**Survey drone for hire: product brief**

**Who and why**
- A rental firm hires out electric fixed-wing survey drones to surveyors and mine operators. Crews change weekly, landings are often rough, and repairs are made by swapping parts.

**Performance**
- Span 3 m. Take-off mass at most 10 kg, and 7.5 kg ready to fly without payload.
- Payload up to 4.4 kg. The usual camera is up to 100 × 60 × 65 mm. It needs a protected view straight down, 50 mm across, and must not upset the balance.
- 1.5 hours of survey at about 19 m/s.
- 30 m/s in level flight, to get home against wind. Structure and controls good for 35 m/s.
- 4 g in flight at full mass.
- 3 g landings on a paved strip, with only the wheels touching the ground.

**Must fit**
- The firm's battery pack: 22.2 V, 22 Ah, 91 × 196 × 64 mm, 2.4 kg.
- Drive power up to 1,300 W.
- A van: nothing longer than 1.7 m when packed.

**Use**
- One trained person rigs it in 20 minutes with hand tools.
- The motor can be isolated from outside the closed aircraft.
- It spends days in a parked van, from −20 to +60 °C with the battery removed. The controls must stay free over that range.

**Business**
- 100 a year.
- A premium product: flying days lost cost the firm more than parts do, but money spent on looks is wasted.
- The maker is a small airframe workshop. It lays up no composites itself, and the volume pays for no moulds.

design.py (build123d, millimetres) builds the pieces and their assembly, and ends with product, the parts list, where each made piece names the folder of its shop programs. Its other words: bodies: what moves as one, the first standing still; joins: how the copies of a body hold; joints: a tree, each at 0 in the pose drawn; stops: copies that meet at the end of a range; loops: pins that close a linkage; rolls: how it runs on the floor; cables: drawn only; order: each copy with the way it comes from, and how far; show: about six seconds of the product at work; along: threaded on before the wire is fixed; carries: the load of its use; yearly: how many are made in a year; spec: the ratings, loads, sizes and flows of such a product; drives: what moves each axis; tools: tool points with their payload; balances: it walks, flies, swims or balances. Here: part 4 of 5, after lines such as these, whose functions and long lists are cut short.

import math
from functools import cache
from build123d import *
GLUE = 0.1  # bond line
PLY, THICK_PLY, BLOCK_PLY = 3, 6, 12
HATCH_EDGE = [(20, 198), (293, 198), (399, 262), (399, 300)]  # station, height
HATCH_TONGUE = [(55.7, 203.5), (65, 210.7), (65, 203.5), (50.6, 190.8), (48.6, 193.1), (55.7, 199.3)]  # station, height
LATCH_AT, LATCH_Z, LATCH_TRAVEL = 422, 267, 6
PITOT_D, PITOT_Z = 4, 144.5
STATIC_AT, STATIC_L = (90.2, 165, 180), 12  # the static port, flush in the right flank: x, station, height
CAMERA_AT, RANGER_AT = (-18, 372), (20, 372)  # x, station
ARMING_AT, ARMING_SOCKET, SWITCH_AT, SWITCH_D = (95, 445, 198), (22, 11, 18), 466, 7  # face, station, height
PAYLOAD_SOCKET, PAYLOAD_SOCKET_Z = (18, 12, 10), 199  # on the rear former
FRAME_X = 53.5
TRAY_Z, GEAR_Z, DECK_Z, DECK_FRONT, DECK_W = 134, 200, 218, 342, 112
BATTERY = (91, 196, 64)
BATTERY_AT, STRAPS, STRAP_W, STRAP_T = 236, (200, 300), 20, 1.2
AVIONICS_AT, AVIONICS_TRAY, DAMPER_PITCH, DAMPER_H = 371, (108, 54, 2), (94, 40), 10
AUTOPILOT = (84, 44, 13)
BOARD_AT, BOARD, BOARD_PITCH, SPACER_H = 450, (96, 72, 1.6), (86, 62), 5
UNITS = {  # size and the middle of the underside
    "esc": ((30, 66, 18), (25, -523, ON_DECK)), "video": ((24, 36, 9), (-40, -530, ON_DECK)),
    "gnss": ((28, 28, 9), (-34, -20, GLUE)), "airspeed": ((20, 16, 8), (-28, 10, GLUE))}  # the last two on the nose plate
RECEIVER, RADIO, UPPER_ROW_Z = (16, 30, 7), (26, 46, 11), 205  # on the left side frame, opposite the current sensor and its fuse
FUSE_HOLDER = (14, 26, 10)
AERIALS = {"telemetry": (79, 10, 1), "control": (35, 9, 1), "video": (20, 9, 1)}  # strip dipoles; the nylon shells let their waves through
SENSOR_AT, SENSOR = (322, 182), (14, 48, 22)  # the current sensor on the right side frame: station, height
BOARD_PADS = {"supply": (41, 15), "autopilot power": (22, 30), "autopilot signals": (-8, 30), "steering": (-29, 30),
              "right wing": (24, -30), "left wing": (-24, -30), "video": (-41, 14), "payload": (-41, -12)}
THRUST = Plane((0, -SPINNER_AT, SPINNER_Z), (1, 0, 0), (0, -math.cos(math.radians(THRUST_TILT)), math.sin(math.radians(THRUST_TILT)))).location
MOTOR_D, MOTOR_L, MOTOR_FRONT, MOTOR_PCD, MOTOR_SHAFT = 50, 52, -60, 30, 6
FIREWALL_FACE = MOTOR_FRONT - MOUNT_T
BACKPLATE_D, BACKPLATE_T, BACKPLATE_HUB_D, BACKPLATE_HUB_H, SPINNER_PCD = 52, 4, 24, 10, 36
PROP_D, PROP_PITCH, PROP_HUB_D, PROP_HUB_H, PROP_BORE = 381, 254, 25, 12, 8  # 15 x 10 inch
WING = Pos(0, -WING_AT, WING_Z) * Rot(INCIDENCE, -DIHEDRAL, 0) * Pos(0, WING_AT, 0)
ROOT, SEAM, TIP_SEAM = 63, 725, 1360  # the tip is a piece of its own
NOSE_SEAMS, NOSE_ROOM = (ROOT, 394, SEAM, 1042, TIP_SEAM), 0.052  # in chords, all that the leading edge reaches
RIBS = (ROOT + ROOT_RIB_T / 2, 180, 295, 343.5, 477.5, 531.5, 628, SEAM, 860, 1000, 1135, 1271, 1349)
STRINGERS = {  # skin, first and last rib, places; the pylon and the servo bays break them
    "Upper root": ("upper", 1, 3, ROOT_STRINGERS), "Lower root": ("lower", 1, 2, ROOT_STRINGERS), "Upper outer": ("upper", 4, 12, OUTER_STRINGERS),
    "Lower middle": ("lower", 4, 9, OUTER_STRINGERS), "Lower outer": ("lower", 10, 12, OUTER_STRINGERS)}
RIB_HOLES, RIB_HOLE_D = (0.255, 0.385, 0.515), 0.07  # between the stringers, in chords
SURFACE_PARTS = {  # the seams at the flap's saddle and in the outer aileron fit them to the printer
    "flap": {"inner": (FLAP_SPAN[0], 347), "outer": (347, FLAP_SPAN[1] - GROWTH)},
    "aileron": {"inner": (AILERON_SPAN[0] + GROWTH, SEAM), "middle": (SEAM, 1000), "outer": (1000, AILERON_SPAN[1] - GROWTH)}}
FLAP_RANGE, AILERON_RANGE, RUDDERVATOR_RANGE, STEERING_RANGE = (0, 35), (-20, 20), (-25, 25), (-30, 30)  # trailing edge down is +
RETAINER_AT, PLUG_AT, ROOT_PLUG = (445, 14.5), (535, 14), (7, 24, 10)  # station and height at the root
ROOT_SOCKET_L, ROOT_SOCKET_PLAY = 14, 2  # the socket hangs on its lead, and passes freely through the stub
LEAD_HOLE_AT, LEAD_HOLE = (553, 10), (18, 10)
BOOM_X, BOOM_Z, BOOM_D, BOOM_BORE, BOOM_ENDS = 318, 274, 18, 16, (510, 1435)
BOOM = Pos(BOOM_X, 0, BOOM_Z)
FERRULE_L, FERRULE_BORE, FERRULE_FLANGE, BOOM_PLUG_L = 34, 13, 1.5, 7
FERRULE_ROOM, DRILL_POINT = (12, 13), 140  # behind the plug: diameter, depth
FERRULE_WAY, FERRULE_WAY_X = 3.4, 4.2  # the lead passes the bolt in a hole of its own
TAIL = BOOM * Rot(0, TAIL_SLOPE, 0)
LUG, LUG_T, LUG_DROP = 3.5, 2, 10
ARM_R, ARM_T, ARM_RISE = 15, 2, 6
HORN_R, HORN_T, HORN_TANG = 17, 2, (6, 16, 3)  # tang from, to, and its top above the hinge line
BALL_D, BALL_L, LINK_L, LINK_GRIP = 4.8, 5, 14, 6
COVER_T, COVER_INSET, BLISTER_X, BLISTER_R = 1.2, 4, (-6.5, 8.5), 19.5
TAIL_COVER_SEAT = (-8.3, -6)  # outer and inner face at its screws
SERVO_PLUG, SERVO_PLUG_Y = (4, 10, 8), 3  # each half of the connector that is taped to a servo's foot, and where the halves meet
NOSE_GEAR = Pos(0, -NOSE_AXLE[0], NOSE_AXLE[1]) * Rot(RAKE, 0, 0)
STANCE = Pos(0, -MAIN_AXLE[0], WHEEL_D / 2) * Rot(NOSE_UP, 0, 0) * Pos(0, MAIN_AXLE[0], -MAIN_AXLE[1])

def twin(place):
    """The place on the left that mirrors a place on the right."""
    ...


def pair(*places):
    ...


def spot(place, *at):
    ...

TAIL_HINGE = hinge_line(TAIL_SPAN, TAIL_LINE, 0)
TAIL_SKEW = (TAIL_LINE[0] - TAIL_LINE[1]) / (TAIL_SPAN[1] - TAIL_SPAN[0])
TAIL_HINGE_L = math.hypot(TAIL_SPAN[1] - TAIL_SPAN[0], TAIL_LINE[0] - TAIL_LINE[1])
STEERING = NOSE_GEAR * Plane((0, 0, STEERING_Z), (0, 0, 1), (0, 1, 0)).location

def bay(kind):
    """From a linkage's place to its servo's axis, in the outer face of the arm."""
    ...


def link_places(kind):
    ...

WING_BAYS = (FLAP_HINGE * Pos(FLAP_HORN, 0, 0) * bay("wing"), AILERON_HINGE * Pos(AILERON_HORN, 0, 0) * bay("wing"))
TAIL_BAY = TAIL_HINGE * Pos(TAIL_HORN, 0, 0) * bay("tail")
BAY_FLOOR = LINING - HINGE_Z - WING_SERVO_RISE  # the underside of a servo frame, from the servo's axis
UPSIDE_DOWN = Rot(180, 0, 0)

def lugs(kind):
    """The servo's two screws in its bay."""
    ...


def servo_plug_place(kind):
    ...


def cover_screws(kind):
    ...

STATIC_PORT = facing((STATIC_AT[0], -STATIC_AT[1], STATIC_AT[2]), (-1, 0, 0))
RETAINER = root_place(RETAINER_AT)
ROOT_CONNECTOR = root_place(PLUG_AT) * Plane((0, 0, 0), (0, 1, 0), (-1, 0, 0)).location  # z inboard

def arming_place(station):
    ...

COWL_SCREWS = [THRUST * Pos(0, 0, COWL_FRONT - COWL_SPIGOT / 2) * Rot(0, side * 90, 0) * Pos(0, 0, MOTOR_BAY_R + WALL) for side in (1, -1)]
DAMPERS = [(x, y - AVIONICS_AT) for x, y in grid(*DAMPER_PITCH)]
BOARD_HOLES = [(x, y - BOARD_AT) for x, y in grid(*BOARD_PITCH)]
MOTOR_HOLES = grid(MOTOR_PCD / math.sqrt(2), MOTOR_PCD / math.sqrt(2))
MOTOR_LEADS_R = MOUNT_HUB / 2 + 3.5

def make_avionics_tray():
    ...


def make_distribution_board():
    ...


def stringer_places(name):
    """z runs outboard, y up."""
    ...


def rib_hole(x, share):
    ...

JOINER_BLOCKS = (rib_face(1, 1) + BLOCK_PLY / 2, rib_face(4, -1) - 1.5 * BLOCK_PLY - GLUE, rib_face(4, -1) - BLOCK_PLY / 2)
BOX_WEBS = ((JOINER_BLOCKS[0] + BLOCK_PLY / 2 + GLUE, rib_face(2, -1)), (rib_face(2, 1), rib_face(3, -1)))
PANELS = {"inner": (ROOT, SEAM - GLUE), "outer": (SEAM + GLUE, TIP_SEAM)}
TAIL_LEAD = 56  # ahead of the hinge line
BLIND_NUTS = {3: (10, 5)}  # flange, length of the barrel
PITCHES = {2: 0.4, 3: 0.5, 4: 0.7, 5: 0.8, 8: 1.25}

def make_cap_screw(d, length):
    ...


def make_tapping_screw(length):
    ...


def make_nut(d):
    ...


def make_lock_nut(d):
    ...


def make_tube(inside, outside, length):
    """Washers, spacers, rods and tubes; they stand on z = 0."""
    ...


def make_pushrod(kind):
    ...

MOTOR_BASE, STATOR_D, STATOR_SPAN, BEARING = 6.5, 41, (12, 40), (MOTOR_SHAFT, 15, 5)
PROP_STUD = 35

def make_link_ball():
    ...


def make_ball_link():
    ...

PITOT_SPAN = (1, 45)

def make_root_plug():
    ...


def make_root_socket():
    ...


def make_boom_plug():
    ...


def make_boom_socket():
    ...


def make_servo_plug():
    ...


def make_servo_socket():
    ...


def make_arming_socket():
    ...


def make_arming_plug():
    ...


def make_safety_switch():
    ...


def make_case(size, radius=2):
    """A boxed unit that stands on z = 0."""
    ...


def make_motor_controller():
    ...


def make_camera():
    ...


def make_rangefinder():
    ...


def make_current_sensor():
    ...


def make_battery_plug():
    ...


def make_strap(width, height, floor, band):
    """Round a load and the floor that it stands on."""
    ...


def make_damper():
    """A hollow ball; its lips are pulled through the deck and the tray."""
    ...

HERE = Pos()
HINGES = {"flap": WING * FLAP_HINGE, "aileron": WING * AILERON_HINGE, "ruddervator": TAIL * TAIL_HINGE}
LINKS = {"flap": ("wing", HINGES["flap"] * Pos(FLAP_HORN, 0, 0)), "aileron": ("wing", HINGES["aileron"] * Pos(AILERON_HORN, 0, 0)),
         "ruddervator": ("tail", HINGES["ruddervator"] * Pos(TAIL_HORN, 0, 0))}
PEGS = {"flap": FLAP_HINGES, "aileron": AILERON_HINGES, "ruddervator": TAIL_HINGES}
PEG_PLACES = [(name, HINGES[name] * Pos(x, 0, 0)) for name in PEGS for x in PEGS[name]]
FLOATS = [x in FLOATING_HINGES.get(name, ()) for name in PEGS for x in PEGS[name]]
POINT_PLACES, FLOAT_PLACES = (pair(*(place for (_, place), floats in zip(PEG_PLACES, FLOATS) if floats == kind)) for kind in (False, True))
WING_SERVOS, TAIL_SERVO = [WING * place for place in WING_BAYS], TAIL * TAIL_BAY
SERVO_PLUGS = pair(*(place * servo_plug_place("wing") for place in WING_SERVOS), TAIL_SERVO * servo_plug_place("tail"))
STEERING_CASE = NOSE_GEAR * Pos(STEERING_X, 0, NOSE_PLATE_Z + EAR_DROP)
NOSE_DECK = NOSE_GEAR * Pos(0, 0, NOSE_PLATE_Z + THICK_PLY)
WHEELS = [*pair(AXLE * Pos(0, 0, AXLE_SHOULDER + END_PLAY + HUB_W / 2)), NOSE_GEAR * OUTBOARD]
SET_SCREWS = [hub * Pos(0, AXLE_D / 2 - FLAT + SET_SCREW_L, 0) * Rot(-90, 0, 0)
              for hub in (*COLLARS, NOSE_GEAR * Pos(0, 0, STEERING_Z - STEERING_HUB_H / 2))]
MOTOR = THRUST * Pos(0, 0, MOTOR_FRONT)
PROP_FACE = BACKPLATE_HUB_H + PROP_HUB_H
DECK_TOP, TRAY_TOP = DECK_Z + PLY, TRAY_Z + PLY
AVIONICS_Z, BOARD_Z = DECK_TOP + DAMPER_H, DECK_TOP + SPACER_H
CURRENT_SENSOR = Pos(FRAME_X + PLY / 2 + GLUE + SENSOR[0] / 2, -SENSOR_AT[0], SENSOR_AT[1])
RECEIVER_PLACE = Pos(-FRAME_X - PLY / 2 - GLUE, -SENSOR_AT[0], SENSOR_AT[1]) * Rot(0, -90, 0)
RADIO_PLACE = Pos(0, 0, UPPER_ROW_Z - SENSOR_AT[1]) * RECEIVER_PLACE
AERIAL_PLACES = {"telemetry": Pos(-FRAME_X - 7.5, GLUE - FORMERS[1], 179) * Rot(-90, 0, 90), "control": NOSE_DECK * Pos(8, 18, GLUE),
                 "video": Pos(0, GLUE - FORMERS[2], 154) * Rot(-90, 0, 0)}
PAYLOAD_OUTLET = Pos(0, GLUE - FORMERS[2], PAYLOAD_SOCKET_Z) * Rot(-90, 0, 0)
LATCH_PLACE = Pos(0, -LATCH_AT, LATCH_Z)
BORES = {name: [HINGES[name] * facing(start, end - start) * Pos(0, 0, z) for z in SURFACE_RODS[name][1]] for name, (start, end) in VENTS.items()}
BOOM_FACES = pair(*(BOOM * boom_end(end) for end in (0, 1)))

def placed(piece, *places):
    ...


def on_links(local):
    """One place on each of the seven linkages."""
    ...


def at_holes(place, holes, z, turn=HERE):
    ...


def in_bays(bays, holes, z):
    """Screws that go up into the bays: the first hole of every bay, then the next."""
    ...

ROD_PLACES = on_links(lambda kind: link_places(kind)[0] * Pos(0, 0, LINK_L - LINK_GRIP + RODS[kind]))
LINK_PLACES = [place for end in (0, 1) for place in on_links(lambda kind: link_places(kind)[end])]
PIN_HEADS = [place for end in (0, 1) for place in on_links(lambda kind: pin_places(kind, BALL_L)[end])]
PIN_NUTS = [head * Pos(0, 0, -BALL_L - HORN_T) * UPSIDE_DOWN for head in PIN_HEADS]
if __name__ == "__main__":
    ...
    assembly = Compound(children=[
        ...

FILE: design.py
        *placed(make_tapping_screw(6.5), *in_bays(WING_SERVOS, lugs("wing"), -LUG_T / 2), *in_bays([TAIL_SERVO], lugs("tail"), -LUG_T / 2)),  # Servo screw
        *placed(make_tapping_screw(6.5), *in_bays(WING_SERVOS, cover_screws("wing"), BAY_FLOOR - COVER_T), *in_bays([TAIL_SERVO], cover_screws("tail"), TAIL_COVER_SEAT[0])),  # Cover screw
        *placed(make_pushrod("wing"), *ROD_PLACES[:4]),  # Long pushrod
        *placed(make_pushrod("tail"), *ROD_PLACES[4:]),  # Short pushrod
        *placed(make_nut(2), *(place * Pos(0, 0, LINK_L) for place in LINK_PLACES)),  # Jam nut
        *placed(make_ball_link(), *LINK_PLACES),  # Ball link
        *placed(make_link_ball(), *LINK_PLACES),  # Link ball
        *placed(make_cap_screw(2, 10), *PIN_HEADS),  # Link screw
        *placed(make_lock_nut(2), *PIN_NUTS),  # Link nut

        STANCE * Pos(0, -BATTERY_AT, TRAY_TOP) * make_case(BATTERY, 4),  # Battery-1
        *placed(make_strap(BATTERY[0], BATTERY[2], PLY, STRAP_W), *(Pos(0, -station, TRAY_TOP) for station in STRAPS)),  # Battery strap
        STANCE * CURRENT_SENSOR * make_current_sensor(),  # Current sensor-1
        STANCE * twin(RADIO_PLACE) * make_case(FUSE_HOLDER),  # Tap fuse-1
        STANCE * CURRENT_SENSOR * Pos(0, SENSOR[1] / 2, 0) * make_battery_plug(),  # Battery plug-1
        STANCE * arming_place(ARMING_AT[1]) * make_arming_socket(),  # Arming socket-1
        STANCE * arming_place(ARMING_AT[1]) * make_arming_plug(),  # Arming plug-1
        STANCE * arming_place(SWITCH_AT) * make_safety_switch(),  # Safety switch-1
        STANCE * Pos(UNITS["esc"][1]) * make_motor_controller(),  # Motor controller-1
        STANCE * Pos(0, -BOARD_AT, BOARD_Z) * make_distribution_board(),  # Distribution board-1
        *placed(make_tube(3.2, 6, SPACER_H), *at_holes(HERE, BOARD_HOLES, DECK_TOP)),  # Board spacer
        *placed(make_cap_screw(3, 14), *at_holes(HERE, BOARD_HOLES, BOARD_Z + BOARD[2])),  # Board screw
        *placed(make_lock_nut(3), *at_holes(HERE, BOARD_HOLES, DECK_Z, UPSIDE_DOWN)),  # Board nut
        *placed(make_damper(), *at_holes(HERE, DAMPERS, DECK_TOP)),  # Damper
        STANCE * Pos(0, -AVIONICS_AT, AVIONICS_Z) * make_avionics_tray(),  # Avionics tray-1
        STANCE * Pos(0, -AVIONICS_AT, AVIONICS_Z + AVIONICS_TRAY[2] + GLUE) * make_case(AUTOPILOT, 4),  # Autopilot-1
        STANCE * RADIO_PLACE * make_case(RADIO),  # Telemetry radio-1
        STANCE * Pos(UNITS["video"][1]) * make_case(UNITS["video"][0]),  # Video transmitter-1
        STANCE * RECEIVER_PLACE * make_case(RECEIVER),  # Control receiver-1
        STANCE * AERIAL_PLACES["telemetry"] * make_case(AERIALS["telemetry"], 0.6),  # Telemetry aerial-1
        STANCE * AERIAL_PLACES["control"] * make_case(AERIALS["control"], 0.6),  # Control aerial-1
        STANCE * AERIAL_PLACES["video"] * make_case(AERIALS["video"], 0.6),  # Video aerial-1
        STANCE * NOSE_DECK * Pos(UNITS["gnss"][1]) * make_case(UNITS["gnss"][0], 4),  # Satellite receiver-1
        STANCE * NOSE_DECK * Pos(UNITS["airspeed"][1]) * make_case(UNITS["airspeed"][0]),  # Airspeed sensor-1
        STANCE * Pos(0, -PITOT_SPAN[0], PITOT_Z) * Rot(90, 0, 0) * make_tube(1.5, PITOT_D, PITOT_SPAN[1] - PITOT_SPAN[0]),  # Pitot tube-1
        STANCE * STATIC_PORT * make_tube(1.5, PITOT_D, STATIC_L),  # Static port-1
        STANCE * Pos(CAMERA_AT[0], -CAMERA_AT[1], TRAY_TOP + GLUE) * make_camera(),  # Camera-1
        STANCE * Pos(RANGER_AT[0], -RANGER_AT[1], TRAY_TOP + GLUE) * make_rangefinder(),  # Rangefinder-1
        *placed(make_root_socket(), *pair(ROOT_CONNECTOR)),  # Root socket
        *placed(make_root_plug(), *pair(ROOT_CONNECTOR)),  # Root plug
        *placed(make_boom_socket(), *(face * Pos(0, 0, -GLUE) for face in BOOM_FACES)),  # Boom socket
        *placed(make_boom_plug(), *BOOM_FACES),  # Boom plug
        *placed(make_servo_plug(), *SERVO_PLUGS),  # Servo plug
        *placed(make_servo_socket(), *SERVO_PLUGS),  # Servo socket
    ])


# ================================================================ Product: pieces

SIDES = {1: "Right", 2: "Left"}
WHITE, BLACK, CARBON = "white plastic", "black plastic", "#17181a plastic"


def made(material, finish, *names, **more):
    return {name: {"folder": name.lower().replace(" ", "_"), "material": material, "finish": finish, **more} for name in names}


def handed(*names):
    return [f"{hand} {name}" for name in names for hand in SIDES.values()]


def bought(what, material, finish, grams, **more):
    return {"bought": what, "material": material, "finish": finish, "grams": grams, **more}


def thread(male, d, start, end):
    return {"male": male, "d": d, "pitch": PITCHES[d], "from": list(start), "to": list(end)}


def blind_nut(d, grams):
    return bought(f"blind nut M{d}, flange {BLIND_NUTS[d][0]}, steel", "mild steel", "zinc steel",
                  grams, threads=[thread(False, d, (0, 0, -BLIND_NUTS[d][1]), (0, 0, 1))])


SKINS = [f"{panel} {side} skin" for panel in PANELS for side in ("lower", "upper")]
RIB_NAMES = [f"Rib {n + 1}" for n in range(len(RIBS))]
EDGE_NAMES = [f"leading edge {n}" for n in range(1, len(NOSE_SEAMS))]
BLOCK_NAMES = [f"Joiner block {n + 1}" for n in range(len(JOINER_BLOCKS))]
WEB_NAMES = [f"Box web {n + 1}" for n in range(len(BOX_WEBS))]
OUTRUNNER = "brushless outrunner motor 50 x 52, 420 KV, 6S, 1300 W, with M8 propeller adapter"
WING_SERVO_NAME = "thin wing servo 30 x 10 x 35, metal gears, 6 V, 0.9 N m"
TAIL_SERVO_NAME = "thin wing servo 23.5 x 8 x 22, metal gears, 6 V, 0.55 N m"
STEERING_SERVO_NAME = "servo 40 x 20 x 37 with a single arm, metal gears, 6 V, 1 N m"
WHEEL_NAME = "aircraft wheel 72 x 22, rubber tyre on a nylon hub, bore 5"
HINGE_NAME, LINK_NAME = "pinned hinge point 3 mm, nylon", "ball link M2, ball 4.8 with a 2 mm hole"
LATCH_NAME = "spring-loaded hatch latch, bolt 3, throw 6"
SERVO_PLUG_NAME = "locking servo connector, plug and socket, 3 poles, 3 A"
# Screws in tapped metal and in blind nuts go in with thread-locker, or with a locking patch if they come out in the field;
STANDARD = {
    "ISO4762 M2x10": ["Link screw"], "ISO4762 M3x10": ["Mount screw", "Spinner screw", "Deck screw", "Door screw"],
    "ISO4762 M3x14": ["Ear screw", "Board screw"], "ISO4762 M3x35": ["Block screw"],
    "ISO7380 M3x25": ["Boom bolt"], "ISO7380 M4x16": ["Wing screw"],
    "ISO7380 M5x16": ["Leg bolt"], "ISO10642 M4x10": ["Motor screw"], "ISO4026 M3x4": ["Set screw"],
    "TAPPING 2.2x6.5": ["Servo screw", "Cover screw", "Apex screw", "Cowl screw"], "ROD M2x50": ["Long pushrod"], "ROD M2x25": ["Short pushrod"],
    "ISO4032 M2": ["Jam nut"], "ISO10511 M2": ["Link nut"], "ISO10511 M3": ["Block nut", "Ear nut", "Board nut"],
    "ISO7040 M5": ["Axle nut"], "ISO7040 M8": ["Propeller nut"], "ISO7089 M8": ["Propeller washer"]}
PIECES = {
    **made("PA12", "white paint", *handed("front shell", "rear shell"), "Nose cone", "Hatch", "Payload door", "Cowl", "Apex",
           *handed("tip", "pylon", *EDGE_NAMES, *(f"{part} {name}" for name in SURFACE_PARTS for part in SURFACE_PARTS[name]),
                   "wing cover", "tail socket", "tail panel", "ruddervator", "tail cover")),
    **made("PA12", WHITE, *handed("servo frame")),
    **made("PA12", "black paint", "Spinner"),
    **made("plywood", "white paint", *handed(*SKINS)),
    **made("spruce", "spruce", "Hinge block", *(f"{name} stringer" for name in STRINGERS)),
    **made("plywood", "plywood", "Front former", "Ring former", "Rear former",
           "Side frame", "Battery tray", "Deck rail", "Deck", "Door rail", "Nose plate", "Firewall",
           *RIB_NAMES, *BLOCK_NAMES, *WEB_NAMES, "Main spar", "Flap spar", "Aileron spar", "Main sleeve cap", "Rear sleeve cap"),
    **made("phenolic laminate", "#8a6a3c plastic", "Main centre sleeve", "Rear centre sleeve",
           "Main wing sleeve", "Rear wing sleeve", "Avionics tray", "Horn"),
    **made("aluminium 7075-T6", "black paint", *handed("leg")),
    **made("aluminium 7075-T6", "aluminium", "Gear plate"),
    **made("aluminium 6061-T6", "aluminium", "Cross mount", "Backplate", "Ferrule", "Boom band", "Steering arm", "Wing tab"),
    **made("stainless steel 303", "stainless steel", "Axle", "Collar"),
    **made("stainless spring steel 301", "stainless steel", "Nose strut"),
    **made("acetal (POM)", BLACK, "Strut block"),
    **made("FR4", "green", "Distribution board"),
    **made("PA12", WHITE, "Floating fork", "Floating tongue"),
    "Floating pin": {"bought": "ISO2338 1.2x10", "material": "stainless steel 303", "finish": "stainless steel"},
    **{name: {"bought": size} for size, names in STANDARD.items() for name in names},
    "Block washer": bought("large washer ISO7093 M3, 9 x 0.8", "mild steel", "zinc steel", 0.35),
    "Firewall nut": blind_nut(3, 0.9), "Deck nut": blind_nut(3, 0.9), "Door nut": blind_nut(3, 0.9),
    "Board spacer": bought("round spacer M3 x 5, bore 3.2, outside 6, nylon", "PA6", WHITE, 0.1),
    "Damper": bought("hollow ball damper 11 x 10, silicone Shore 30, 0.8 N/mm", "silicone", "blue rubber", 0.6),
    "Window": bought("plain optical glass 62 x 2", "glass", "clear", 15),
    "Payload strap": bought("hook-and-loop strap 16 x 400", "fabric", "black", 5, flexible=True),
    "Payload socket": bought("keyed socket, 3 poles, 3 A", "PA6", BLACK, 2),
    # Carbon comes cut to length from its maker
    "Boom": bought("carbon tube 18 x 16, cut to length and cross-drilled", "carbon fibre", CARBON, 76),
    "Main joiner": bought("carbon tube 20 x 16, ground and chamfered", "carbon fibre", CARBON, 117),
    "Rear joiner": bought("carbon tube 10 x 8, ground and chamfered", "carbon fibre", CARBON, 29),
    "Spar cap": bought("pultruded carbon strip 6 x 2", "carbon fibre", CARBON, 24),
    "Flap rod": bought("pultruded carbon rod 4 x 230", "carbon fibre", CARBON, 4.5),
    "Aileron rod": bought("pultruded carbon rod 4 x 150", "carbon fibre", CARBON, 2.9),
    "Tail spar": bought("pultruded carbon rod 4 x 363", "carbon fibre", CARBON, 7),
    "Motor base": bought(OUTRUNNER, "aluminium", "black", 38, threads=[thread(False, 4, (x, y, 0), (x, y, MOTOR_BASE)) for x, y in MOTOR_HOLES]),
    "Motor stator": bought(OUTRUNNER, "electrical steel and copper", "copper", 185), "Motor bearing": bought(OUTRUNNER, "bearing steel", "steel", 4),
    "Motor bell": bought(OUTRUNNER, "steel and aluminium", "black", 150,
                         threads=[thread(True, 8, (0, 0, BACKPLATE_HUB_H - MOTOR_FRONT), (0, 0, PROP_STUD - MOTOR_FRONT))]),
    "Propeller": bought("pusher propeller 15 x 10, bore 8", "PA6-GF30", "#e9e2c4 plastic", 45),
    "Tyre": bought(WHEEL_NAME, "rubber", "black rubber", 30), "Wheel hub": bought(WHEEL_NAME, "PA6", "#c4c4c8 plastic", 14),
    "Wing servo": bought(WING_SERVO_NAME, "aluminium", "#b02020 paint", 27), "Wing servo arm": bought(WING_SERVO_NAME, "aluminium", "black", 1),
    "Tail servo": bought(TAIL_SERVO_NAME, "aluminium", "#b02020 paint", 10), "Tail servo arm": bought(TAIL_SERVO_NAME, "aluminium", "black", 1),
    "Steering servo": bought(STEERING_SERVO_NAME, "PA6-GF30", BLACK, 53), "Steering servo arm": bought(STEERING_SERVO_NAME, "aluminium", "black", 2),
    "Hinge fork": bought(HINGE_NAME, "PA6", WHITE, 0.1), "Hinge tongue": bought(HINGE_NAME, "PA6", WHITE, 0.1),
    "Ball link": bought(LINK_NAME, "PA6", BLACK, 0.3, threads=[thread(False, 2, (0, 0, LINK_L), (0, 0, LINK_L - LINK_GRIP - 1))]),
    "Link ball": bought(LINK_NAME, "brass", "brass", 0.4),
    "Latch body": bought(LATCH_NAME, "PA6", BLACK, 3), "Latch bolt": bought(LATCH_NAME, "stainless steel", "stainless steel", 2),
    "Battery": bought("lithium polymer battery 6S 22.2 V 22 Ah, with protection and thermistor", "lithium cells", "#2a3f6e plastic", 2400),
    "Battery strap": bought("hook-and-loop strap 20 x 400", "fabric", "black", 6, flexible=True),
    "Battery plug": bought("XT90 plug, 90 A", "PA6", "yellow plastic", 8),
    "Current sensor": bought("power module 100 A with XT90 socket: current and voltage sensor, and a 5 V 3 A supply", "PA6", BLACK, 30),
    "Tap fuse": bought("mini blade fuse 15 A 32 V in a covered in-line holder", "PA6", BLACK, 5),
    "Arming socket": bought("XT90 arming socket, 90 A", "PA6", "yellow plastic", 8),
    "Arming plug": bought("XT90 anti-spark arming plug with its link, 90 A", "PA6", "red plastic", 10),
    "Safety switch": bought("safety push button with lamp, 7 mm", "PA6", BLACK, 3),
    "Motor controller": bought("brushless motor controller 6S 80 A, opto", "aluminium", "blue paint", 85),
    "Autopilot": bought("autopilot with inertial sensors, barometer and log memory, 5 V 2.5 W", "ABS", "orange plastic", 70),
    "Telemetry radio": bought("telemetry radio 915 MHz, 5 V 1 W", "ABS", BLACK, 22),
    "Control receiver": bought("control receiver 2.4 GHz, 5 V 0.3 W", "ABS", BLACK, 6),
    "Video transmitter": bought("analogue video transmitter 5.8 GHz with overlay and camera supply, 7 to 26 V 3 W", "aluminium", "aluminium", 18),
    "Telemetry aerial": bought("adhesive strip dipole 915 MHz, 79 x 10, with coaxial lead", "FR4", BLACK, 2),
    "Control aerial": bought("adhesive strip dipole 2.4 GHz, 35 x 9, with coaxial lead", "FR4", BLACK, 1.5),
    "Video aerial": bought("adhesive strip dipole 5.8 GHz, 20 x 9, with coaxial lead", "FR4", BLACK, 1),
    "Satellite receiver": bought("satellite receiver with compass, 5 V 0.3 W", "ABS", BLACK, 16),
    "Airspeed sensor": bought("digital airspeed sensor, 5 V 0.02 W", "ABS", "grey plastic", 5),
    "Pitot tube": bought("pitot probe 4 x 44", "stainless steel", "stainless steel", 4),
    "Static port": bought("static port nipple 4 x 12", "stainless steel", "stainless steel", 1),
    "Camera": bought("analogue camera 19 x 19, 12 V 1 W", "ABS", BLACK, 9), "Rangefinder": bought("laser rangefinder, 5 V 0.6 W", "ABS", BLACK, 11),
    "Root socket": bought("keyed cable socket, 9 poles, 5 A", "PA6", "green plastic", 4),
    "Root plug": bought("keyed plug, 9 poles, 5 A", "PA6", "green plastic", 4),
    "Boom socket": bought("round socket 13 with 3 concentric sprung contacts, 3 A", "PA6", BLACK, 1),
    "Boom plug": bought("round plug 13 with 3 concentric contacts, 3 A", "PA6", BLACK, 1.5),
    "Servo plug": bought(SERVO_PLUG_NAME, "PA6", BLACK, 0.4), "Servo socket": bought(SERVO_PLUG_NAME, "PA6", BLACK, 0.5)}


# ================================================================ Product: bodies, joints and drives

def copies(name, *numbers):
    return [f"{name}-{n}" for n in numbers]


def every(name, count):
    return copies(name, *range(1, count + 1))


def ones(*names):
    return [f"{name}-1" for name in names]


def point(place, *at):
    return [round(v, 3) for v in spot(STANCE * place, *at)]


def way(place, *step):
    return [round(v, 6) for v in spot(STANCE * place, *step) - spot(STANCE * place)]


def hinge(name, on, place, **more):
    """A hinge about the x axis of a place; it moves the body of the same name."""
    return {"name": name, "type": "hinge", "on": on, "moves": name, "at": point(place), "axis": way(place, 1, 0, 0), **more}


def pegs_of(surface, side):
    return [2 * k + side for k, (name, _) in enumerate(PEG_PLACES) if name == surface]


def hinge_copy(part, peg):
    """The fork, tongue or pin of the hinge at a peg."""
    k = (peg - 1) // 2
    return f"{'Floating' if FLOATS[k] else 'Hinge'} {part}-{peg - 2 * FLOATS[:k].count(not FLOATS[k])}"


def hinge_copies(part, surface, side):
    return [hinge_copy(part, peg) for peg in pegs_of(surface, side)]


def link_pin(n):
    return [f"Link ball-{n}", f"Link screw-{n}", f"Link nut-{n}"]


def servo(n):
    """Case and arm of the servo of linkage n."""
    name, number = ("Wing", n) if n <= 4 else ("Tail", n - 4) if n <= 6 else ("Steering", 1)
    return [f"{name} servo-{number}", f"{name} servo arm-{number}"]


def pushrod(n):
    return f"Long pushrod-{n}" if n <= 4 else f"Short pushrod-{n - 4}"


def surface_pieces(surface, side):
    """Parts and rods in turn, from inboard to outboard."""
    hand = SIDES[side]
    if surface not in SURFACE_PARTS:
        return ones(f"{hand} {surface}")
    first, *rest = (f"{hand} {part} {surface}-1" for part in SURFACE_PARTS[surface])
    return [first, *(piece for k, part in enumerate(rest) for piece in (f"{surface.title()} rod-{2 * k + side}", part))]


Z_AS_X = Rot(0, -90, 0)
LINKAGES = [(surface, side) for surface in LINKS for side in SIDES]
LINK_COUNT = len(LINKAGES) + 1
RANGES = {"flap": FLAP_RANGE, "aileron": AILERON_RANGE, "ruddervator": RUDDERVATOR_RANGE, "steering": STEERING_RANGE}
STALL = {"flap": (0.9, 0.15), "aileron": (0.9, 0.15), "ruddervator": (0.55, 0.13), "steering": (1, 0.17)}  # N m, seconds for 60 degrees
LEVERAGE = HORN_R / ARM_R
WHEEL_NAMES = ("right wheel", "left wheel", "nose wheel")

BODIES = {"airframe": ones("Ring former"), "latch": ones("Latch bolt"),
          "propeller": [*ones("Motor bell", "Backplate", "Propeller", "Propeller washer", "Propeller nut", "Spinner"), *every("Spinner screw", 2)],
          **{name: [f"Wheel hub-{n}", f"Tyre-{n}"] for n, name in enumerate(WHEEL_NAMES, 1)}}
JOINTS = [hinge("propeller", "airframe", THRUST * Pos(0, 0, PROP_FACE - PROP_HUB_H / 2) * Z_AS_X),
          # A spring inside the bought latch keeps its bolt shot
          {"name": "latch", "type": "slide", "on": "airframe", "moves": "latch", "at": point(LATCH_PLACE),
           "axis": way(HERE, 0, -1, 0), "range": [0, LATCH_TRAVEL], "holds_by": ones("Latch body", "Latch bolt")}]
# 0.0227 N m for each ampere; 8000 rpm standing and 8700 at the top speed of 35 m/s. The autopilot's cap of 1,300 W sets the peak
DRIVES = [{"joint": "propeller", "by": ones("Motor stator", "Motor bell"), "rated": 1.25, "peak": 1.26, "speed": 8700 * 6}]
LOOPS = []

for n, ((surface, side), pivot, servo_axis) in enumerate(zip([*LINKAGES, ("steering", 0)], on_links(lambda kind: HERE), on_links(bay)), 1):
    name = f"{SIDES[side].lower()} {surface}" if side else surface
    BODIES[name] = link_pin(n + LINK_COUNT) + ([*surface_pieces(surface, side), f"Horn-{n}",
                                                *hinge_copies("tongue", surface, side)] if side else
                                               [*ones("Nose strut", "Steering arm"), *copies("Collar", 3, 4, 5), *copies("Set screw", 3, 4, 5, 6)])
    BODIES[f"{name} servo"] = [servo(n)[1], *link_pin(n)]
    BODIES[f"{name} rod"] = [pushrod(n), *copies("Ball link", n, n + LINK_COUNT), *copies("Jam nut", n, n + LINK_COUNT)]
    JOINTS += [hinge(name, "airframe", pivot, range=list(RANGES[surface])),
               hinge(f"{name} servo", "airframe", servo_axis), hinge(f"{name} rod", f"{name} servo", LINK_PLACES[n - 1])]
    LOOPS.append({"between": [f"{name} rod", name], "at": point(LINK_PLACES[n - 1 + LINK_COUNT]), "axis": way(pivot, 1, 0, 0)})
    torque, seconds = STALL[surface]
    DRIVES.append({"joint": name, "by": servo(n), "rated": round(torque * LEVERAGE / 3, 2),
                   "peak": round(torque * LEVERAGE, 2), "speed": round(60 / seconds / LEVERAGE)})
JOINTS += [{**hinge(name, "steering" if name == "nose wheel" else "airframe", wheel * Z_AS_X), "axis": way(HERE, -1, 0, 0)}
           for name, wheel in zip(WHEEL_NAMES, WHEELS)]


# ================================================================ Product: joins

def glued(base, *others, how="glue"):
    return [[base, other, how] for other in others]


def stringers_of(name, side):
    return copies(f"{name} stringer", *range(side, 2 * len(STRINGERS[name][3]) + 1, 2))


def stringer_joins(side):
    """Each is bonded in its ribs and to the skins that it lies on."""
    joins = []
    for name, (skin, first, last, _) in STRINGERS.items():
        skins = [f"{SIDES[side]} {panel} {skin} skin-1" for panel, (x0, x1) in PANELS.items() if RIBS[first - 1] < x1 and RIBS[last - 1] > x0]
        for stringer in stringers_of(name, side):
            joins += glued(stringer, *skins, *(f"Rib {n}-{side}" for n in range(first + 1, last)))
    return joins


def side_joins(side):
    own = lambda *names: [f"{name}-{side}" for name in names]
    hand = lambda *names: ones(*(f"{SIDES[side]} {name}" for name in names))
    ribs, (spar, flap_spar, aileron_spar), caps = own(*RIB_NAMES), own("Main spar", "Flap spar", "Aileron spar"), copies("Spar cap", side, side + 2)
    inner_lower, inner_upper, outer_lower, outer_upper = hand(*SKINS)
    (inner_flap, flap_rod, outer_flap), (inner, inner_rod, middle, outer_rod, outer) = (surface_pieces(name, side) for name in SURFACE_PARTS)
    front, rear, tip, pylon, panel, socket, ruddervator = hand("front shell", "rear shell", "tip", "pylon",
                                                               "tail panel", "tail socket", "ruddervator")
    frames, seam, blocks, webs = every(f"{SIDES[side]} servo frame", 2), RIBS.index(SEAM), own(*BLOCK_NAMES), own(*WEB_NAMES)
    forks, tongues = ({name: hinge_copies(half, name, side) for name in PEGS} for half in ("fork", "tongue"))
    return [*glued(f"Side frame-{side}", *ones("Battery tray", "Front former", "Ring former", "Rear former", "Deck rail"), *own("Door rail")),
            *glued(*own("Door rail"), *copies("Door nut", side, side + 2)),
            *glued(front, *ones("Nose cone", "Front former", "Ring former", "Nose plate")),
            *glued(rear, *ones("Ring former", "Rear former", "Gear plate", "Firewall", "Main centre sleeve", "Rear centre sleeve", "Latch body")),
            *glued(ribs[0], *own("Root plug", "Wing tab")), *glued(*own("Root plug", "Root socket"), how="press"),
            *(join for edge, x0, x1, skins in zip(hand(*EDGE_NAMES), NOSE_SEAMS, NOSE_SEAMS[1:], [hand(*SKINS[:2])] * 2 + [hand(*SKINS[2:])] * 2)
              for join in glued(edge, *skins, *(rib for rib, x in zip(ribs, RIBS) if x0 <= x <= x1))),
            *glued(spar, *ribs[:-1], *caps), *glued(flap_spar, *ribs[:4], *forks["flap"]), *glued(aileron_spar, *ribs[6:11], *forks["aileron"]),
            *glued(*own("Main wing sleeve"), *ribs[:4], *blocks, *webs, *own("Main sleeve cap")),
            *glued(*own("Rear wing sleeve"), *ribs[:4], pylon, *own("Rear sleeve cap")),
            *(join for piece in blocks + webs for join in glued(piece, inner_lower, inner_upper)), *glued(spar, *blocks),
            *glued(blocks[0], ribs[0], webs[0]), *glued(blocks[2], blocks[1], ribs[3]), *glued(ribs[1], *webs), *glued(ribs[2], webs[1]),
            *stringer_joins(side),
            *(join for name, rear_spar in (("flap", flap_spar), ("aileron", aileron_spar)) for n in pegs_of(name, side)
              for join in glued(f"Hinge block-{n}", rear_spar, hinge_copy("fork", n))),
            *([f"Floating fork-{n}", f"Floating pin-{n}", "glue"] for n in range(side, len(FLOAT_PLACES) + 1, 2)),
            *([servo(n)[0], f"Servo socket-{n}", "glue"] for n in range(side, LINK_COUNT, 2)),
            *glued(inner_lower, *ribs[:seam + 1], caps[0], flap_spar, aileron_spar, frames[0]),
            *glued(inner_upper, *ribs[:seam + 1], caps[1], flap_spar, aileron_spar),
            *glued(outer_lower, *ribs[seam:], caps[0], aileron_spar, frames[1], tip), *glued(outer_upper, *ribs[seam:], caps[1], aileron_spar, tip),
            *glued(pylon, *ribs[2:4], inner_upper, flap_spar, *own("Boom socket")),
            *glued(inner_flap, outer_flap, flap_rod, f"Horn-{side}", *tongues["flap"][:2]), *glued(outer_flap, flap_rod, *tongues["flap"][2:]),
            *glued(inner, middle, inner_rod, *tongues["aileron"][:2]),
            *glued(middle, outer, inner_rod, outer_rod, f"Horn-{side + 2}", tongues["aileron"][2]), *glued(outer, outer_rod, *tongues["aileron"][3:]),
            *glued(f"Boom-{side}", *copies("Ferrule", side, side + 2), *own("Boom band")),
            *([f"Ferrule-{n}", f"Boom plug-{n}", "glue"] for n in (side, side + 2)),
            *glued(panel, socket, *own("Tail spar"), *forks["ruddervator"]), *glued(socket, *own("Tail spar"), f"Boom socket-{side + 2}"),
            *glued(ruddervator, f"Horn-{side + 4}", *tongues["ruddervator"])]


JOINS = [*glued("Right front shell-1", *ones("Left front shell", "Static port")),
         *glued("Right rear shell-1", *ones("Left rear shell", "Arming socket", "Safety switch")),
         *glued("Front former-1", *ones("Nose plate", "Battery tray")), *glued("Rear former-1", *ones("Gear plate", "Payload socket")),
         *glued("Nose cone-1", "Pitot tube-1"),
         *glued("Firewall-1", *every("Firewall nut", 4)), *glued("Payload door-1", "Window-1"), *glued("Deck rail-1", *every("Deck nut", 2)),
         # Equipment sits on adhesive foam tape, and is peeled off to be changed
         *glued("Deck-1", *ones("Motor controller", "Video transmitter")),
         *glued("Nose plate-1", *ones("Satellite receiver", "Airspeed sensor", "Control aerial")),
         *glued("Ring former-1", "Telemetry aerial-1"), *glued("Rear former-1", "Video aerial-1"),
         *glued("Battery tray-1", *ones("Camera", "Rangefinder")), *glued("Avionics tray-1", "Autopilot-1"),
         *glued("Side frame-1", *ones("Current sensor", "Tap fuse")), *glued("Side frame-2", *ones("Control receiver", "Telemetry radio")),
         *([damper, plate, "snap"] for damper in every("Damper", 4) for plate in ones("Deck", "Avionics tray")),
         # The straps close by hook and loop
         *([strap, held, "tie"] for strap in every("Battery strap", 2) for held in ones("Battery", "Battery tray")),
         *glued("Payload door-1", *every("Payload strap", 2), how="tie"),
         # The power and wing plugs hold by their sprung contacts, and are pulled by hand
         *glued("Current sensor-1", "Battery plug-1", how="press"), *glued("Arming socket-1", "Arming plug-1", how="press"),
         *side_joins(1), *side_joins(2)]


# ================================================================ Product: order of assembly

def put(what, *moves, on=HERE, side=1, **more):
    """A step. Its moves lead from the place outward, in the frame "on" of the right-hand side."""
    steps = [spot(on, *move) - spot(on) for move in moves]
    path = [way(HERE, -step.X if side == 2 else step.X, step.Y, step.Z) for step in steps]
    return {"put": [what] if isinstance(what, str) else what, **({"path": path} if path else {}), **more}


def group(name, *steps):
    return {"group": name, "steps": list(steps)}


def linkage_steps(n, on, side=1):
    """The pushrod is set to length aside, and then bolted to arm and horn."""
    rod = on * link_places("wing" if n <= 4 else "tail")[0]
    ends = [n, n + LINK_COUNT]
    return [group(f"linkage {n}", put(pushrod(n)), *(put(what, (0, 0, reach), on=rod, side=side) for end, reach in zip(ends, (-15, 15))
                                                      for what in (f"Jam nut-{end}", [f"Ball link-{end}", f"Link ball-{end}"]))),
            put(f"@linkage {n}", (4, 0, 0), (0, 0, -30), on=on, side=side) if n < LINK_COUNT else put(f"@linkage {n}", (130, 0, 0), on=on),
            put(copies("Link nut", *ends), (0, 0, -12), on=on, side=side), put(copies("Link screw", *ends), (12, 0, 0), on=on, side=side)]


def hinge_steps(peg, on, side):
    """A floating hinge is pinned aside; its tongue stands in the middle of the fork when the surface is hung."""
    fork, leaf, dowel = (hinge_copy(part, peg) for part in ("fork", "tongue", "pin"))
    step = lambda what, *moves: put(what, *moves, on=on, side=side)
    if not FLOATS[(peg - 1) // 2]:
        return [step([fork, leaf], (0, -15, 0))]
    return [group(f"hinge {peg}", put(fork), step(leaf, (0, -15, 0)), step(dowel, (15, 0, 0))), step(f"@hinge {peg}", (0, -15, 0))]


def surface_steps(surface, side):
    """Hangs a surface, and fits its servo, linkage and cover."""
    n, (kind, on) = LINKAGES.index((surface, side)) + 1, LINKS[surface]
    step = lambda what, *moves: put(what, *moves, on=on, side=side)
    first, *rest = surface_pieces(surface, side)
    threaded = [put(what, (0, 0, 620), on=BORES[surface][0], side=side) for what in rest]
    cover = f"{SIDES[side]} {kind} cover-{(n + 1) // 2 if kind == 'wing' else 1}"
    screws = lambda count, before: range(n, 4 * count + 1, 4) if kind == "wing" else (before + side, before + side + 2)
    return [*(each for peg in pegs_of(surface, side) for each in hinge_steps(peg, on, side)),
            group(f"surface {n}", put(first), *threaded, step(f"Horn-{n}", (0, 0, -30))), step(f"@surface {n}", (0, -12, 0), (0, 0, 60)),
            step(servo(n), (0, 0, -40)), step(copies("Servo screw", *screws(2, 8)), (0, 0, -25)),
            step([f"Servo plug-{n}", f"Servo socket-{n}"], (0, 0, -25)), *linkage_steps(n, on, side),
            step(cover, (0, 0, -30)), step(copies("Cover screw", *screws(4, 16)), (0, 0, -15))]


def stringer_steps(skin, side):
    return [put(stringer, (0, 20 if skin == "upper" else -20, 0), on=WING * place, side=side)
            for name in STRINGERS if STRINGERS[name][0] == skin for stringer, place in zip(stringers_of(name, side), stringer_places(name))]


def wing_steps(side):
    """The open wing is slid over its sleeves while they sit on the pod's joiners, and is bonded to them there, so that it cannot bind.

    Its leads, with their sockets, are laid before the upper skins close it.
    """
    own = lambda *names: [f"{name}-{side}" for name in names]
    hand = lambda name: f"{SIDES[side]} {name}-1"
    step = lambda what, *moves, on=WING: put(what, *moves, on=on, side=side)
    ribs, hinge_blocks = own(*RIB_NAMES), copies("Hinge block", *pegs_of("flap", side), *pegs_of("aileron", side))
    frame = group(f"wing {side}", put(own("Main spar")), step(ribs[1:-1], (0, 0, 50)),
                  step(f"Spar cap-{side}", (0, 0, -20)), step(f"Spar cap-{side + 2}", (0, 0, 20)),
                  step(ribs[0], (-20, 0, 0)), step(own("Flap spar", "Aileron spar"), (0, 0, -40)), *(step(hand(name), (0, 20, 0)) for name in EDGE_NAMES),
                  *(step(joiner_block, (0, -4, 0), (0, 0, 50)) for joiner_block in own(*BLOCK_NAMES)), *stringer_steps("lower", side),
                  step(hand("inner lower skin"), (0, 0, -40)), step(hand("outer lower skin"), (0, 0, -40)),
                  step(ribs[-1], (0, -10, 0), (0, 0, 50)), step([*own(*WEB_NAMES), *hinge_blocks, *every(f"{SIDES[side]} servo frame", 2)], (0, 0, 50)),
                  step(own("Wing tab", "Root plug"), (26, 0, 0), (0, 0, 40), on=HERE), step(own("Root socket"), (-20, 0, 0), on=HERE))
    return [*(group(f"{name} sleeve {side}", put(own(f"{name} wing sleeve")), step(own(f"{name} sleeve cap"), (10, 0, 0), on=HERE))
              for name in ("Main", "Rear")),
            *(step(f"@{name} sleeve {side}", (300, 0, 0), on=HERE) for name in ("Main", "Rear")),
            frame, step(f"@wing {side}", (300, 0, 0), on=HERE), step(own("Wing screw"), (0, 0, 30), on=RETAINER),
            *stringer_steps("upper", side), step(hand("inner upper skin"), (0, 0, 50)), step(hand("outer upper skin"), (0, 0, 50)),
            group(f"pylon {side}", put(hand("pylon")), step(own("Boom socket"), (0, -110, 0), on=HERE)),
            step(f"@pylon {side}", (0, 0, 60)), step(hand("tip"), (30, 0, 0)),
            *surface_steps("flap", side), *surface_steps("aileron", side)]


def tail_steps(side):
    along = lambda what, travel: put(what, (travel, 0, 0), on=HINGES["ruddervator"], side=side)
    return group(f"tail {side}", put(f"{SIDES[side]} tail panel-1"), along(f"Tail spar-{side}", 380), *surface_steps("ruddervator", side),
                 along(f"{SIDES[side]} tail socket-1", 40), put(f"Boom socket-{side + 2}", (0, 100, 0)))


def boom_steps(side):
    return group(f"boom {side}", put(f"Boom-{side}"), put(f"Boom band-{side}", (0, -110, 0)),
                 *(put(f"{name}-{n}", (0, reach, 0)) for name in ("Ferrule", "Boom plug") for n, reach in ((side, 50), (side + 2, -50))))


def wheel_steps(n, side):
    return [put([f"Wheel hub-{n}", f"Tyre-{n}"], (50, 0, 0), side=side),
            put(f"Collar-{n}", (20, 0, 0), side=side), put(f"Set screw-{n}", (0, 0, 10), on=SET_SCREWS[n - 1])]


def leg_steps(side):
    return [put(f"{SIDES[side]} leg-1", (90, 0, 0), side=side), put(copies("Leg bolt", side, side + 2), DOWN),
            put(f"Axle-{side}", (20, 0, 0), side=side), put(f"Axle nut-{side}", (-15, 0, 0), side=side), *wheel_steps(side, side)]


def door_rail_steps(side):
    return [group(f"door rail {side}", put(f"Door rail-{side}"), put(copies("Door nut", side, side + 2), UP)),
            put(f"@door rail {side}", (-10, 0, 0), DOWN, side=side)]


def rigging_steps(side):
    return [boom_steps(side), put(f"@boom {side}", (0, -200, 0)), put(f"Boom bolt-{side}", (0, 0, 40))]


def apex_steps(side):
    return [tail_steps(side), put(f"@tail {side}", (30, 0, 0), on=HINGES["ruddervator"], side=side),
            put(f"Apex screw-{side}", (0, 0, 15), on=TAIL, side=side)]


UP, DOWN, AFT = (0, 0, 120), (0, 0, -120), (0, -120, 0)
ORDER = [
    group("nose plate", put("Nose plate-1"), put("Strut block-1", DOWN, on=NOSE_GEAR), put(servo(LINK_COUNT), DOWN, on=NOSE_GEAR),
          put(every("Block washer", 2), UP, on=NOSE_GEAR),
          put([*every("Block screw", 2), *every("Ear screw", 4), *ones("Satellite receiver", "Airspeed sensor", "Control aerial")], UP, on=NOSE_GEAR),
          put([*every("Block nut", 2), *every("Ear nut", 4)], DOWN, on=NOSE_GEAR)),
    group("deck", put("Deck-1"),
          put([*every("Damper", 4), *every("Board spacer", 4), *ones("Motor controller", "Video transmitter")], UP),
          put(ones("Distribution board", "Avionics tray"), UP), put([*every("Board screw", 4), "Autopilot-1"], UP),
          put(every("Board nut", 4), DOWN)),
    put("Battery tray-1"), *(put(f"Side frame-{side}", (20, 0, 0), side=side) for side in SIDES),
    put(ones("Camera", "Rangefinder"), UP), put(ones("Current sensor", "Tap fuse"), (30, 0, 0)),
    put(ones("Control receiver", "Telemetry radio"), (-30, 0, 0)),
    group("rail", put("Deck rail-1"), put(every("Deck nut", 2), DOWN)), put("@rail", UP),
    put("Front former-1", (0, 20, 0)), put("Ring former-1", (0, -200, 0)),
    put("Telemetry aerial-1", (0, 10, 0), (-60, 0, 0)), *door_rail_steps(1), *door_rail_steps(2),
    group("rear former", put("Rear former-1"), put(ones("Payload socket", "Video aerial"), (0, 20, 0))),
    put("@rear former", AFT), put("@nose plate", (0, 30, 0), on=NOSE_GEAR),
    put("Gear plate-1", AFT),
    *(put(f"{hand} front shell-1", (130, 0, 0), side=side) for side, hand in SIDES.items()),
    put("Nose cone-1", (0, 20, 0)), put("Pitot tube-1", (0, 60, 0)), put("Static port-1", (30, 0, 0)),
    group("firewall", put("Firewall-1"), put(every("Firewall nut", 4), (0, 0, -20), on=THRUST)),
    group("rear shell", put("Right rear shell-1"), put("@firewall", (-80, 0, 0)),
          put(ones("Latch body", "Latch bolt"), (-30, 0, 0)), put(ones("Arming socket", "Safety switch"), (30, 0, 0))),
    put("@rear shell", (0, -14, 0), (150, 0, 0)), put("Left rear shell-1", (-130, 0, 0)),
    put(ones("Main centre sleeve", "Rear centre sleeve"), (140, 0, 0)),
    group("motor", put([*ones("Motor base", "Motor stator", "Motor bell"), *every("Motor bearing", 2)]),
          put("Cross mount-1", (0, 0, -20), on=THRUST), put(every("Motor screw", 4), (0, 0, -20), on=THRUST)),
    put("@motor", (0, 0, 60), on=THRUST), put(every("Mount screw", 4), UP, on=THRUST), put("Cowl-1", UP, on=THRUST),
    *(put(f"Cowl screw-{n}", (0, 0, 15), on=place) for n, place in enumerate(COWL_SCREWS, 1)),
    *leg_steps(1), *leg_steps(2),
    group("nose leg", put("Nose strut-1"), put("Collar-4", (40, 0, 0)), put("Set screw-4", (0, 0, 10), on=SET_SCREWS[3]), *wheel_steps(3, 1),
          put("Collar-5", (0, 0, 60), on=NOSE_GEAR), put("Set screw-5", (0, 0, 10), on=SET_SCREWS[4])),
    put("@nose leg", (0, 0, -90), on=NOSE_GEAR), put("Steering arm-1", UP, on=NOSE_GEAR),
    put("Set screw-6", (0, 0, 8), (0, -120, 0), on=SET_SCREWS[5]), *linkage_steps(LINK_COUNT, STEERING),
    put("@deck", (0, 5, 0), (0, 0, 5.5), (0, 205, 0), UP), put(every("Deck screw", 2), UP),
    group("door", put("Payload door-1"), put("Window-1", UP), put(every("Payload strap", 2), in_place="threaded")),
    put("@door", (0, 0, -100)), put(every("Door screw", 4), (0, 0, -50)),
    put(ones("Main joiner", "Rear joiner"), (420, 0, 0)), *wing_steps(1), *wing_steps(2),
    # The battery holds the nose wheel down: it goes in before the tail and the propeller go on
    put("Battery-1", (0, 0, 150)), put(every("Battery strap", 2), in_place="threaded"),
    *rigging_steps(1), *rigging_steps(2),
    group("tail", put("Apex-1"), *apex_steps(1), *apex_steps(2)),
    put("@tail", AFT), put(copies("Boom bolt", 3, 4), (0, 0, -40)),
    *(put(name, UP, on=THRUST) for name in ones("Backplate", "Propeller", "Propeller washer", "Propeller nut", "Spinner")),
    put(every("Spinner screw", 2), UP, on=THRUST), put("Battery plug-1", (0, 30, 0), UP),
    put("Hatch-1", (0, -12, 12), UP, turn={"at": point(HERE, 0, -HATCH_TONGUE[4][0], HATCH_EDGE[0][1]), "axis": [1, 0, 0], "angle": -3.5},
        aside={"Latch bolt-1": way(HERE, 0, -LATCH_TRAVEL, 0)}), put("Arming plug-1", (25, 0, 0))]


# ================================================================ Product: cables

HEAVY, TAP, CORE, SIGNAL, COAX = 5.5, 2.3, 1.3, 2.5, 1.4  # 10 and 18 AWG silicone wire, one core of a servo lead, sheathed signal cable, aerial lead


def lead(d, colour, *points, on=HERE, side=1, aside=0):
    """A cable through points (x, station, height) in the frame "on" of the right-hand side."""
    spots = [Vector(x, -station, z) for x, station, z in points]
    runs = [(b - a).normalized() for a, b in zip(spots, spots[1:])]
    headings = [runs[0], *((a + b).normalized() for a, b in zip(runs, runs[1:])), runs[-1]]
    spots = [p + h.cross(Vector(1, 1, 2).cross(h)).normalized() * aside for p, h in zip(spots, headings)]
    place, flip = (twin(on), -1) if side == 2 else (on, 1)
    return {"d": d, "finish": f"{colour} plastic",
            "through": [["airframe", point(place, flip * p.X, p.Y, p.Z), way(place, flip * h.X, h.Y, h.Z)] for p, h in zip(spots, headings)]}


def servo_lead(*points, **where):
    """Minus, plus and pulse, side by side."""
    return [lead(CORE, colour, *points, aside=k * CORE, **where) for k, colour in enumerate(("brown", "red", "orange"), -1)]


def pad(name, up=0):
    x, y = BOARD_PADS[name]
    return x, BOARD_AT - y, BOARD_Z + BOARD[2] + up


def seen(place, *at):
    """A point of a frame as (x, station, height)."""
    p = spot(place, *at)
    return p.X, -p.Y, p.Z


def servo_leads(kind, bay_place, frame, side, *run):
    """The harness runs on to the socket in a servo's bay, and the servo's own lead comes from the plug."""
    x, y, _ = servo_plug_place(kind).position
    length, at = SERVO_PLUG[1], lambda dx, dy, z=2: seen(bay_place, x + dx, y + dy, z)
    own = (at(0, -length, 0), at(0.6, -length - 2, 0), at(SERVO_PLUG[0] / 2 + GLUE, -length - 3, 0))
    return [*servo_lead(*run, at(0, length + 4), at(0, length), on=frame, side=side), lead(SIGNAL, "black", *own, on=frame, side=side)]


def side_leads(side):
    root, slot, behind = ROOT + ROOT_PLUG[0], LEAD_HOLE_AT[0], TAIL_HINGE_L + TAIL_LEAD * TAIL_SKEW
    past_flap_servo = lambda s: [(root, PLUG_AT[0] + s, PLUG_AT[1]), (RIBS[1], slot + s, 10),
                                 (215, slot + s, 17), (260, slot + s, 17), (RIBS[2], slot + s, 10)]
    in_holes = [(x, -rib_hole(x, share)[0], rib_hole(x, share)[1]) for x, share in zip(RIBS[4:9], [RIB_HOLES[2]] * 4 + [RIB_HOLES[1]])]
    ferrule = [(0, BOOM_PLUG_L), (2.4, BOOM_PLUG_L + 3), (FERRULE_WAY_X, FERRULE_ROOM[1] + 1), (FERRULE_WAY_X, 20), (FERRULE_WAY_X, FERRULE_L)]
    return [lead(4, "black", pad("right wing"), pad("right wing", 8), (24, 489, 243.5), (36, 503, 247), (30, 516, 252), (12, 521, 256),
                 (10, 535, 258), (30, 536, 254), seen(ROOT_CONNECTOR, 0, 0, ROOT_SOCKET_L), side=side),  # with slack to be plugged outside
            *servo_leads("wing", WING_BAYS[0], WING, side, (root, PLUG_AT[0] - 5, PLUG_AT[1]), (RIBS[1], slot - 5, 10),
                         (198, 530, 12), (207, 511, 12), seen(WING_BAYS[0], -47, 21, 4)),
            *servo_lead(*past_flap_servo(0), (310, 540, 10), (317, 516, 10), (318.5, 506, 16), (318.5, 505.5, 23.4), on=WING, side=side),
            *servo_leads("wing", WING_BAYS[1], WING, side, *past_flap_servo(5), (RIBS[3], slot + 3, 10), *in_holes, seen(WING_BAYS[1], -49, 21, 4)),
            lead(3, "black", *((x, BOOM_ENDS[0] + s, 0) for x, s in ferrule), *((x, BOOM_ENDS[1] - s, 0) for x, s in ferrule[::-1]),
                 on=pair(BOOM)[side - 1]),
            *servo_leads("tail", TAIL_BAY, TAIL, side, (-1, BOOM_ENDS[1] + BOOM_PLUG_L, 0), (-4, 1447, 0), (-11, 1450.5, 0),
                         *(seen(TAIL_HINGE, x, y, 0) for x, y in ((behind + 7, TAIL_LEAD), (behind - 7, TAIL_LEAD), (300, 62), (281, 63))))]


CABLES = [
    *(lead(HEAVY, colour, (BATTERY[0] / 2, 160, z + 6), (57, 176, z + 3), (62, 215, z), (62, 277, z))
      for colour, z in (("red", 187), ("black", 177))),
    lead(HEAVY, "red", (62, 346, 187), (74, 402, 184), (78, 420, 189), (80, 434, 197)),
    lead(HEAVY, "red", (77, 451, 198), (67, 466, 207), (62, 484, 224), (52, 496, 230), (40, 497, 230)),
    lead(HEAVY, "black", (62, 346, 177), (74, 405, 171), (72, 460, 180), (68, 492, 202), (61, 503, 224), (52, 507, 230), (40, 507, 230)),
    *(lead(HEAVY, colour, (25 + x, 556, 233), (24 + x, 572, 233), (12 + x, 615, 226), (x, 665, 216),
           seen(THRUST, x, -MOTOR_LEADS_R, FIREWALL_FACE - 12), seen(MOTOR, x, -MOTOR_LEADS_R, 0))
      for colour, x in (("red", -5.6), ("yellow", 0), ("black", 5.6))),
    lead(TAP, "red", (60, 301, 193), (60, 302, 201), (60, 309, UPPER_ROW_Z)),
    lead(TAP, "red", (60, 335, UPPER_ROW_Z), (60, 355, 211), (59, 385, 223), (56, 405, 226), (50, 425, 236), (43, 432, 238), (41, 432.5, pad("supply")[2])),
    lead(TAP, "black", (60, 342, 193), (62, 352, 203), (63, 385, 219), (60, 405, 223), (54, 428, 234), (44, 437.5, 238), (41, 437.5, pad("supply")[2])),
    lead(SIGNAL + 1, "grey", (66, 338, 193), (69, 342, 212), (62, 352, 233), (52, 360, 240), (42, 362, 240)),  # current, voltage, second 5 V
    lead(SIGNAL, "white", (20, 334, 195), (20, 338.5, 202), (20, 338, 228), (20, 342, 238), (20, 349, 240)),  # the pack's thermistor
    *(lead(SIGNAL, "grey", (BOARD_PADS[name][0], 393, 241), (BOARD_PADS[name][0], 408, 244), pad(name, 9), pad(name))
      for name in ("autopilot power", "autopilot signals")),
    *servo_lead(pad("steering"), pad("steering", 8), (-42, 412, 237), (-55, 404, 229), (-62, 385, 224), (-76, 340, 205), (-76, 250, 172),
                (-67, 137, 160), (-52, 126, 154), (0, 128, 152), seen(STEERING_CASE, -10, -24, -28)),
    lead(SIGNAL, "red", pad("video"), pad("video", 9), (-45, 448, 243), (-46, 490, 240), (-46, 504, 229), (-46, 512, 226)),
    lead(SIGNAL + 1, "red", pad("payload"), pad("payload", 8), (-51, 470, 234), (-61, 484, 222), (-61, 505, 204), (-FRAME_X, 525, 199),
         (-36, 548, 199), (-20, 556, 199), seen(PAYLOAD_OUTLET, -PAYLOAD_SOCKET[0] / 2, 0, 3)),
    lead(SIGNAL, "yellow", (CAMERA_AT[0], 381.5, 150), (-30, 388, 160), (-FRAME_X, 384, 166), (-74, 396, 168), (-76, 415, 170), (-70, 470, 182),
         (-65, 516, 204), (-60, 527, 223), (-52, 530, 226)),
    lead(SIGNAL, "grey", (RANGER_AT[0], RANGER_AT[1], 149.1), (12, 372, 170), (-25, 372, 184),
         (-FRAME_X, 372, 192), (-70, 372, 212), (-62, 372, 235), (-42, 372, 240)),
    lead(SIGNAL, "grey", (-42, 364, 240), (-58, 361, 240), (-71, 320, 222), (-66, 200, 196), (-60, 137, 194), (-58, 122, 186), seen(NOSE_DECK, -48, -20, 4)),
    lead(SIGNAL, "grey", (-42, 360, 243), (-58, 356, 243), (-75, 320, 222), (-70, 200, 196),
         (-64, 137, 194), (-57, 105, 185), (-48, 88, 183), seen(NOSE_DECK, -38, 10, 4)),
    lead(3, "white", (0, PITOT_SPAN[1], PITOT_Z), (-5, 55, 148), (-18, 59, 165), (-25, 64, 180), seen(NOSE_DECK, -28, 18, 4)),
    lead(3, "white", seen(STATIC_PORT, 0, 0, STATIC_L), (68, 160, 183), (58, 142, 193), (30, 128, 194), (-5, 118, 193), (-15, 103, 188),
         seen(NOSE_DECK, -22, 2, 4)),
    lead(SIGNAL, "grey", (-42, 368, 237), (-57, 366, 236), (-63, 358, 216), (-61, 345, 208)),
    *servo_lead((-42, 379, 240), (-60, 379, 238), (-73, 378, 216), (-68, 364, 191), (-60, 346, 183), (-59, 337, 182)),
    lead(SIGNAL, "white", (8, 393, 241), (8, 420, 245), (9, 470, 244), (7, 492, 238), (5, 500, 231), (10, 504, 229)),
    lead(SIGNAL, "grey", (42, 378, 240), (47, 390, 240), (47, 410, 240), (58, 440, 233), (72, 462, 216), (76, 466, 203),
         (ARMING_AT[0] - 12, SWITCH_AT, ARMING_AT[2])),
    lead(COAX, "black", (-59, 345, 198), (-58, 365, 190), (-58, 392, 181), seen(AERIAL_PLACES["telemetry"], 0, 0, 1)),
    lead(COAX, "black", (-59, 307, 182), (-60, 260, 185), (-54, 137, 192), (-12, 108, 196), (-12, 85, 188), seen(AERIAL_PLACES["control"], -12, 0, 1)),
    lead(COAX, "black", (-52, 542, 226), (-59, 542, 222), (-60, 542, 200), (-FRAME_X, 540, 186), (-40, 553, 170), (-20, 557, 156),
         seen(AERIAL_PLACES["video"], -5, 0, 1)),
    *side_leads(1), *side_leads(2)]


def deflect(roll, tail, yaw, flaps, steer, turns, run):
    return {"right aileron": -roll, "left aileron": roll, "right ruddervator": tail + yaw, "left ruddervator": tail - yaw,
            "right flap": flaps, "left flap": flaps, "steering": steer, "propeller": 360 * turns, "roll": run}
